We need a disposable 96-well skirted PCR plate for labs that run thermal cyclers all day, many with robots. About 2 million a year. Their present plates come out of the cycler warped, which jams robots and spoils the seal over the outer wells. Ours must keep its shape and let heat into the samples quickly. Wells hold 100 µl normally and 200 µl at most under a cap, and people want to see the liquid.

What it meets is fixed. ANSI/SLAS footprint 127.76 x 85.48 mm ±0.25, flange 2.41 high, 9 mm grid, A1 14.38 from the left and 11.24 from the back ±0.1. Instruments expect 15.5 to 16.5 mm overall height. Cycler blocks measure up to 111 x 75 mm, stand 12 mm proud, and have 17° pockets, from 5.6 mm across and 10 deep to 6.4 and 13. They reach 95 °C under a 105 °C lid pressing with up to 200 N. Strip caps have 5.6 mm plugs, 2.5 long, pushed in with up to 35 N each. Heat sealers press with 98 N over a support block, and films peel at up to 12 N. Robots squeeze the long sides with 15 N, which shouldn't move either more than 0.5 mm. Some also have 4 mm wide locating fingers that enter each side by 1 mm, 27 mm either side of its middle, 11 to 15 mm above the base.

Plates must stack, open or under film, without touching the wells below, and show which way round they are. Keep each under 40 g. They get stored at -80 °C, spun at 2,000 g in a carrier that supports the wells, autoclaved once empty at 121 °C and wiped with 70% ethanol. We run a clean-room plastics shop with thermoforming, welding, injection and blow moulding, printing and automated assembly, and we buy in tooling, machined parts, films and die-cut goods.

---

**Staying on the grid at 95 °C**

The brief pulls two ways. The wells want a thin, inert, clear wall. The plate around them wants to stay stiff and keep its pitch when hot.

Polypropylene (PP) suits the wells: it takes the autoclave, suits the samples and flows into very thin walls. But it softens near 90 °C and grows by about 180 millionths per kelvin. The outer column sits 49.5 mm from the centre. Over a 75 K rise, an all-PP plate outgrows an aluminium block (23 millionths) there by 49.5 x 157e-6 x 75 = 0.58 mm. Polycarbonate (PC), at 68 millionths, outgrows it by 0.17 mm and stays stiff to about 145 °C. An all-PC plate would keep its shape, but PC is a poor choice for filling a quarter-millimetre wall. So I use two materials: a purple PC frame and clear PP wells.

Next question: one PP sheet with 96 wells, or 96 separate wells? PP shrinks about 1.6% after moulding. A sheet would pull inwards by 49.5 x 0.016 = 0.8 mm at its ends and bow the frame. Separate wells shrink only about their own axes. Pressing loose wells into frames would mean handling 192 million pieces a year, so I mould them straight into the frame.

PP does not bond to PC, so shape must hold each well. It fills a 6.4 mm hole in the deck, with a 7.8 mm collar above and a 7.2 mm shoulder sunk in the underside. The shoulder's seat slopes by 0.15 mm, so as the PP shrinks, the shoulder draws itself onto the slope and centres the well. The neck shrinks about 0.1 mm in diameter away from the hole, and the slope makes up for that. If one corner well takes the whole 12 N of a film peel, the shoulder shears on a ring 6.48 mm across and 0.3 high: 12 / (π x 6.48 x 0.3) = 2.0 MPa, which is low for PP.

**One well, from rim to point**

The cone follows the block's 17° and has a 0.25 mm wall. Heat takes roughly thickness squared over diffusivity to cross it, 0.25² / 0.09 = 0.7 s. A 0.5 mm wall would take four times as long.

The cone has to seat in every pocket before anything else lands. With the neck ending 7 mm below the rim, a 5.6 mm pocket stops the cone with the block's face 7.5 mm below the deck's top, and a 6.4 mm pocket stops it at 4.8. The point then reaches 6.9 and 9.6 mm into pockets 10 and 13 deep.

The mouth is 5.5 mm, which gives a 5.6 mm plug 0.1 mm of interference. A lead-in from 6.0 mm helps it find the neck. The well is 14.5 mm deep. The cone and its round floor hold about 105 µl, so the normal fill stays below the neck, and 200 µl stands 2.9 mm below the rim, under a 2.5 mm plug.

Depth is tied to stacking. The floor is 0.4 mm thick at the point, which leaves the point 1.3 mm above the base. At the same overall height, a well 0.5 mm deeper would hang 0.3 mm below the rims of the plate beneath.

The sealing rim is 6.7 mm across and stands 0.5 mm above the deck, so film and lid touch 96 narrow rings and nothing else. At 200 N each well carries 2.1 N. The thinnest free section, just above a 5.6 mm pocket, has 4.25 mm² of wall, so it sees 0.49 MPa.

**A deck that stays flat and clears the block**

The deck is 1.5 mm thick and riddled with holes. I could thicken it to 3 mm or rib it. Taken through the hole centres over one 9 mm pitch, a 3 mm deck has a second moment of about 5 mm⁴. The 1.5 mm deck with a 1.15 mm rib, 2.7 deep, has about 10, or about 6 where only each second pitch has a rib. The thick deck would also add about 12 g and save only 6 g of ribs, which takes the plate over 40 g. Ribs it is: one beside each column and each second row. They end 4.2 mm below the deck's top, 0.6 mm above the highest block face.

The rib ends run down the 1.2 mm skirt as legs, which stiffen the side walls against grippers. The room between them is 117.5 x 75.5 mm at its narrowest and widens downwards, so a 111 x 75 block enters with at least 0.25 mm to spare a side.

The legs also set the stack. They stop 0.6 mm above the base and stand on the deck below, while a rebate inside the foot drops round that deck with about 0.45 mm of play a side. Without legs, the step inside the foot would land on the deck 1.2 mm up and the points would dip 0.4 mm below the rims beneath. With them the points stay 0.2 mm above those rims.

Eight windows, 4.8 mm wide and 5.5 deep, break the deck's edge for the locating fingers. They go right through, because a 1 mm pocket would leave only 0.2 mm of skirt. The ribs in line with the windows on the long sides stop short of them. The skirt's corner at H1 is cut off at 45° to show orientation; the flange below stays round, as the footprint needs.

**Two shots, no slides**

At 2 million a year both materials are injection moulded. The frame comes first, through one valve gate at the deck's centre, over a rib crossing. The far corner is about 90 mm away, or 75 wall thicknesses. The gate sits in a dimple 0.3 mm deep, so its 0.1 mm mark stays below the deck's face, where the second cavity must shut. The skirt leans 1°, the holes open downwards and the windows open upwards, so the mould needs no slides.

The frame then moves to the second cavity, whose steel shuts on both faces of the deck. That needs flat land: 1.2 mm between collars on top, and 0.3 mm between shoulder and rib below. Each well fills from a hot valve gate under its point, away from the rim. Then the plate cools, is stripped and leak tested, and is stacked and bagged. Nothing in the plate is bought in but resin and colour.

**Against the brief**

- Footprint, flange, grid and A1: met as sized (127.76 x 85.48, 2.41, 9 mm, 14.38 and 11.24). Moulded tolerances are to be tested.
- Height: met, 16.2 mm.
- Mass: met, 35 g.
- Volume: met, 200 µl clears the plug by 0.4 mm.
- Seeing the liquid: met from above and below; the skirt hides it from the side.
- Blocks: met as sized. In the widest pockets the skirt reaches 10.9 mm below the block's face, inside the 12 mm. In the smallest, about 15 µl of a 100 µl fill stands above the face.
- Shape after cycling, speed of heating, and the 200 N lid at 105 °C: to be tested. The stresses are low.
- Unloading: cones wedge a little. At a friction of 0.2 I expect about 0.3 N each after a 200 N clamp. The outer 36 let go first, at about 11 N in all. A robot's 15 N squeeze lifts that only if its pads have a friction of 11 / (2 x 15) = 0.37 or more, so the pads must be checked before release; slicker ones need an ejector in the cycler.
- Heat sealing at 98 N over a support block: about 1 N a well, to be tested. On a flat bed the deck bows and the inner rims seal late, so the support block matters.
- Caps: the fit is met as sized; the push is to be tested. Over a rack, 35 N puts 8 MPa in the cone wall. On a bare bench I estimate that the middle points touch down at about 30 N, and that the bench carries the rest, so capping there is to be tested too.
- Film peel: 2.0 MPa at worst, to be tested.
- Grip: I estimate 0.2 mm at half height under 15 N, against 0.5; to be tested.
- Locating fingers: met as sized, with 4.3 mm of width at 11 mm above the base. That is only 0.15 mm a side, so entry with a real robot is to be tested.
- Orientation: met by the cut corner.
- Stacking: met as sized, open and under film up to about 0.1 mm thick. The remaining 0.1 mm is all there is for the wells' gate marks and any bow, so it is to be tested. Capped plates stand on their caps.
- 2,000 g, -80 °C, the autoclave and ethanol: the materials suit them; to be tested.

design.py (build123d, millimetres) builds the pieces and their assembly, and ends with product, the parts list, where each made piece names the folder of its shop programs. Its other words: bodies: what moves as one, the first standing still; joins: how the copies of a body hold; order: each copy with the way it comes from, and how far; carries: the load of its use; yearly: how many are made in a year; spec: the ratings, loads, sizes and flows of such a product.

FILE: design.py
from math import cos, radians, sin, sqrt, tan

from build123d import *


# Foot: ANSI/SLAS 1 footprint, ANSI/SLAS 3 short flange
LENGTH, WIDTH, FOOT_R, FOOT_H = 127.76, 85.48, 3.2, 2.41
FOOT_EDGE_R = 0.8
FOOT_WALL = 1.4  # leaves a rebate that goes round the next plate's deck in a stack
STACK_Z = 0.6  # the ribs' legs stand on that deck, which keeps the wells 0.2 above its rims, clear of a film or foil

# Deck and skirt. The deck is drawn smooth, without its fine mould texture
DECK_L, DECK_W, DECK_Z, DECK_R = 124, 81.8, 15.7, 1.5
CUT_CORNER = 5  # at well H1
DRAFT, EDGE_R = 1, 0.3
DECK_T, WALL = 1.5, 1.2

# Ribs between the wells, whose ends run down the skirt as legs. Their roots are drawn without radii
RIB_T, LEG_T = 1.15, 1.35  # at the root; both end 1.1 thick
RIB_DRAFT, LEG_TAPER = 0.5, 8
RIB_DEPTH = 4.2  # from the deck's top
BLOCK_L, BLOCK_W = 117.5, 75.5  # room between the legs, over the 111 x 75 inside of an SBS plate

# Robot windows, two a side
WINDOW_AT, WINDOW_W, WINDOW_H, WINDOW_DRAFT = 27, 4.8, 5.5, 3
WINDOW_IN = 1.5

# Gate, sunk in a dimple so that it stays under the sealing film
DIMPLE_D, DIMPLE_H, DIMPLE_DRAFT = 2, 0.3, 20
GATE_MARK_H = 0.1
GATE_D = 1.3

# Grid: ANSI/SLAS 4, centred, which puts A1 14.38 from the left and 11.24 from the back
COLUMNS, ROWS, PITCH = 12, 8, 9
HOLE_D = 6.4
HOLE_DRAFT = 2

# Well
MOUTH_D, NECK_DRAFT = 5.5, 0.5  # the mouth takes PCR strip caps
LEAD_IN_D, LEAD_IN_H = 6, 0.5  # guides a cap's plug past the sealing rim
RIM_D, RIM_H, RIM_R, RIM_DRAFT = 6.7, 0.5, 0.1, 5
COLLAR_D, COLLAR_H = 7.8, 0.25
SHOULDER_D, SHOULDER_H = 7.2, 0.45  # grips the deck from below, in a counterbore
DOVETAIL = 0.15  # slope of the shoulder's seat: as the well shrinks, it draws itself tight and central
WELL_DEPTH = 14.5  # the tips stand 1.3 above the base; 200 microlitres stand 2.9 below the rim, under a cap's plug
NECK_DEPTH = 7  # the cone bears before the tip and the ribs in block pockets from 5.6 x 10 to 6.4 x 13
CONE = 17  # included angle of a cycler block's 0.2 ml pockets
CONE_WALL, TIP_WALL = 0.25, 0.4

NECK_Z, POINT_Z = RIM_H - NECK_DEPTH, RIM_H - WELL_DEPTH - TIP_WALL
NECK_R = MOUTH_D / 2 - (NECK_DEPTH - LEAD_IN_H) * tan(radians(NECK_DRAFT))
GRID = GridLocations(PITCH, PITCH, COLUMNS, ROWS).local_locations


def shell(foot_wall=0, wall=0, deck_t=0, foot_edge_r=FOOT_EDGE_R):
    """Foot and skirt as one drafted body: the frame's outside or, less its walls, its hollow."""
    step_z = FOOT_H - wall
    grow = (DECK_Z - step_z) * tan(radians(DRAFT)) - wall
    with BuildPart() as body:
        with BuildSketch(Plane.XY.offset(step_z)) as skirt:
            Rectangle(DECK_L + 2 * grow, DECK_W + 2 * grow)
            chamfer(skirt.vertices().group_by(Axis.X)[0].sort_by(Axis.Y)[0], CUT_CORNER + grow * (2 - sqrt(2)))
            fillet(skirt.vertices(), DECK_R + grow)
        extrude(amount=DECK_Z - deck_t - step_z, taper=DRAFT)
        fillet(body.edges().group_by(Axis.Z)[-1], EDGE_R)
        with BuildSketch():
            RectangleRounded(LENGTH - 2 * foot_wall, WIDTH - 2 * foot_wall, FOOT_R - foot_wall)
        extrude(amount=step_z, taper=DRAFT)
        step = body.faces().filter_by(Plane.XY).sort_by(Axis.Z)[1]
        fillet(step.outer_wire().edges(), foot_edge_r)
        if not wall:  # root of the skirt
            fillet(body.faces().filter_by(Plane.XY).sort_by(Axis.Z)[1].inner_wires()[0].edges(), EDGE_R)
    return body.part


def blades(thickness, depth):
    """A drafted blade under the deck beside each column and each second row; those in line with a window end at the outer rows."""
    root = Plane.XY.offset(DECK_Z - DECK_T)
    with BuildPart() as lattice:
        with BuildSketch(root):  # along the rows
            with GridLocations(0, 2 * PITCH, 1, ROWS // 2 + 1):
                Rectangle(LENGTH, thickness)
        extrude(amount=depth - DECK_T, taper=RIB_DRAFT)
        with BuildSketch(root):  # along the columns
            for place in GridLocations(PITCH, 0, COLUMNS + 1, 1).local_locations:
                with Locations(place):
                    Rectangle(thickness, ROWS * PITCH if abs(place.position.X) == WINDOW_AT else WIDTH)
        extrude(amount=depth - DECK_T, taper=RIB_DRAFT)
        mirror(about=root, mode=Mode.REPLACE)
    return lattice.part


def ribs():
    """The ribs under the deck and their legs on the skirt."""
    legs, lattice = blades(LEG_T, DECK_Z - STACK_Z), blades(RIB_T, RIB_DEPTH)
    spread = 2 * (DECK_Z - RIB_DEPTH) * tan(radians(LEG_TAPER))
    with BuildPart() as ribbing:
        add(legs)
        with BuildSketch():  # room for the block
            Rectangle(BLOCK_L + spread, BLOCK_W + spread)
        extrude(amount=DECK_Z, taper=LEG_TAPER, mode=Mode.SUBTRACT)
        add(lattice)
    return ribbing.part


def hollow():
    # The underside is open, so that a cycler's block reaches the wells
    return shell(FOOT_WALL, WALL, DECK_T, EDGE_R) - ribs()


def windows():
    """The eight plugs that break the deck's edge."""
    with BuildPart() as plugs:
        with BuildSketch(Plane.XY.offset(DECK_Z)):
            with GridLocations(2 * WINDOW_AT, DECK_W, 2, 2):
                Rectangle(WINDOW_W, 2 * WINDOW_IN)
            with GridLocations(DECK_L, 2 * WINDOW_AT, 2, 2):
                Rectangle(2 * WINDOW_IN, WINDOW_W)
        extrude(amount=WINDOW_H, taper=WINDOW_DRAFT)
        fillet(plugs.edges().group_by(Axis.Z)[-1].group_by(SortBy.LENGTH)[0], EDGE_R)
        mirror(about=Plane.XY.offset(DECK_Z), mode=Mode.REPLACE)
    return plugs.part


def hole():
    """What a well fills of the deck: a drafted hole and its dovetailed counterbore, which open downward."""
    lean, seat_z = tan(radians(HOLE_DRAFT)), SHOULDER_H - DECK_T
    with BuildPart() as plug:
        with BuildSketch(Plane.XZ):
            Polygon((0, 0), (0, -DECK_T), (SHOULDER_D / 2 + SHOULDER_H * lean, -DECK_T), (SHOULDER_D / 2, seat_z),
                    (HOLE_D / 2 + (DOVETAIL - seat_z) * lean, seat_z - DOVETAIL), (HOLE_D / 2, 0), align=None)
        revolve(axis=Axis.Z)
    return plug.part


def make_frame():
    outside, inside, plugs, seat = shell(), hollow(), windows(), hole()
    with BuildPart() as frame:
        add(outside)
        add(inside, mode=Mode.SUBTRACT)
        add(plugs, mode=Mode.SUBTRACT)
        with Locations([Pos(0, 0, DECK_Z) * place for place in GRID]):  # holes for the wells
            add(seat, mode=Mode.SUBTRACT)
        with BuildSketch(Plane.XY.offset(DECK_Z)):  # gate dimple
            Circle(DIMPLE_D / 2)
        extrude(amount=-DIMPLE_H, taper=DIMPLE_DRAFT, mode=Mode.SUBTRACT)
        with BuildSketch(Plane.XY.offset(DECK_Z - DIMPLE_H)):  # gate mark
            Circle(GATE_D / 2)
        extrude(amount=GATE_MARK_H)
    return frame.part


def round_tip(r, z, bottom):
    """Where a cone of radius r at z runs into the ball that closes it at bottom."""
    a = radians(CONE / 2)
    reach = r * cos(a) - (z - bottom) * sin(a)
    return reach * cos(a) / (1 - sin(a)), bottom + reach


def bore():
    """The inside of a well: a lead-in, a drafted neck, a cone and a round floor."""
    floor = RIM_H - WELL_DEPTH
    tip = round_tip(NECK_R, NECK_Z, floor)
    with BuildPart() as room:
        with BuildSketch(Plane.XZ):
            with BuildLine():
                Polyline(tip, (NECK_R, NECK_Z), (MOUTH_D / 2, RIM_H - LEAD_IN_H), (LEAD_IN_D / 2, RIM_H), (0, RIM_H), (0, floor))
                TangentArc((0, floor), tip, tangent=(1, 0))
            make_face()
        revolve(axis=Axis.Z)
    return room.part


def make_well():
    """The origin lies on the axis, in the deck's top face."""
    cone_r, lean = NECK_R + CONE_WALL / cos(radians(CONE / 2)), tan(radians(RIM_DRAFT))
    rim, collar = (RIM_D / 2, RIM_H), (COLLAR_D / 2 - COLLAR_H * lean, COLLAR_H)
    tip, seat, room = round_tip(cone_r, NECK_Z, POINT_Z), hole(), bore()
    with BuildPart() as well:
        with BuildSketch(Plane.XZ) as outline:
            with BuildLine():
                Polyline((0, POINT_Z), (0, RIM_H), rim, (RIM_D / 2 + (RIM_H - COLLAR_H) * lean, COLLAR_H), collar,
                         (COLLAR_D / 2, 0), (HOLE_D / 2, 0), (HOLE_D / 2, -DECK_T), (cone_r, NECK_Z), tip)
                TangentArc((0, POINT_Z), tip, tangent=(1, 0))
            make_face()
            fillet([outline.vertices().sort_by_distance(corner)[0] for corner in (rim, collar)], RIM_R)
        revolve(axis=Axis.Z)
        add(seat)  # neck and shoulder
        add(room, mode=Mode.SUBTRACT)
    return well.part


if __name__ == "__main__":
    frame, well = make_frame(), make_well()
    assembly = Compound(children=[
        Location() * frame,  # Frame-1
        *[Pos(0, 0, DECK_Z) * place * well for place in GRID],  # Well
    ])

WELLS = [f"Well-{n + 1}" for n in range(COLUMNS * ROWS)]
TOP = DECK_Z + RIM_H
SKIRT = [PITCH / 2, -DECK_W / 2, DECK_Z - 4]  # where fingers grip the long side
RIM = [GRID[0].position.X - (LEAD_IN_D + RIM_D) / 4, GRID[0].position.Y, TOP]  # on the rim of Well-1, at H1
WEIGHT = 0.34  # newtons

product = {
    "name": "96-well skirted PCR plate",
    "yearly": 2000000,
    "pieces": {
        "Frame": {"folder": "frame", "material": "PC", "finish": "#90309c plastic"},
        "Well": {"folder": "well", "material": "PP medical", "finish": "clear"},
    },
    "bodies": {"plate": ["Frame-1", *WELLS]},
    "joins": [[name, "Frame-1", "overmould"] for name in WELLS],
    "order": [{"put": ["Frame-1"]}, {"put": WELLS, "from": [0, 0, 1], "travel": 20}],
    "carries": [{"on": WELLS, "newtons": 98}],  # a heat sealer's platen; in the sealer's support block, as in a cycler's, the cones pass the load on
    "spec": {
        "size": [LENGTH, WIDTH, TOP], "grams": 35,
        "mates": [["Frame-1", "SBS plate"], ["Frame-1", "SBS top"], ["Well-1", "wells 96"], ["Well-1", "pitch 9"]],  # footprint, flange and grid are standard; the height is a PCR plate's
        "wetted": WELLS, "meets": ["water", "ethanol", "autoclave"], "range_c": [-80, 121], "rcf": 2000,  # spin rating in a supporting carrier
        "acts": [
            {"act": "lift", "mate": "bench", "from": 0, "to": 20, "grip": "Frame-1", "at": SKIRT, "by": ["weight"],
             "curve": [[0, WEIGHT], [20, WEIGHT]], "source": "worked"},
            {"act": "plate in nest", "mate": "SBS nest", "from": 0, "to": 5, "grip": "Frame-1", "at": SKIRT, "by": ["the nest's spring on the flange"],
             "curve": [[0, 0], [2.5, 0], [3.5, 4], [4.8, 2], [5, 10]], "source": "usual value"},
            {"act": "fill a column", "mate": "tip 200", "from": 0, "to": WELL_DEPTH, "grip": "Well-1", "at": RIM, "hold": "Frame-1", "by": ["tips touch the wells' floors"],
             "curve": [[0, 0], [WELL_DEPTH - 0.1, 0], [WELL_DEPTH, 0.5]], "source": "estimate"},
            {"act": "strip cap", "mate": "PCR strip cap", "from": 0, "to": 2.5, "grip": "Well-1", "at": RIM, "hold": "Frame-1", "by": ["the cap's plug in the neck"],
             "curve": [[0, 0], [0.4, 0], [0.8, 20], [1.3, 12], [2.3, 18], [2.5, 35]], "source": "worked for one cap, with an assumed 0.1 of interference"},
            {"act": "heat seal", "mate": "heat sealer", "from": 0, "to": 5, "grip": "Well-1", "at": RIM, "hold": "Frame-1", "by": ["the sealer's sprung platen on the rims", "cones seat in the sealer's support block"],
             "curve": [[0, 0], [5, 98]], "source": "a hand sealer's manual"},
            {"act": "plate grip", "mate": "robot gripper", "from": 0, "to": 2, "grip": "Frame-1", "at": SKIRT, "by": ["stiffness of the skirt"],
             "curve": [[0, 0], [1.9, 0], [2, 15]], "source": "usual squeeze; worked: each wall gives 0.03 here, and 0.2 at half its height"},
            {"act": "heated lid clamp", "mate": "thermal cycler", "from": 0, "to": 2, "grip": "Well-1", "at": RIM, "hold": "Frame-1", "by": ["cones seat in the block"],
             "curve": [[0, 0], [0.5, 30], [2, 200]], "source": "usual value"},
            {"act": "lift out of the block", "mate": "thermal cycler", "from": 0, "to": 15, "grip": "Frame-1", "at": SKIRT, "by": ["cones stick in the block", "weight"],
             "curve": [[0, 0], [0.2, 11], [1, WEIGHT], [15, WEIGHT]], "source": "worked: 0.3 N a cone after 200 N at a friction of 0.2; the deck bows, so the outer 36 let go first"},
            {"act": "seal peel", "mate": "sealing film", "from": 0, "to": 125, "grip": "Well-1", "at": RIM, "hold": "Frame-1", "by": ["adhesive"],
             "curve": [[0, 0], [5, 12], [15, 8], [115, 8], [125, 0]], "source": "usual value"},
        ],
    },
}
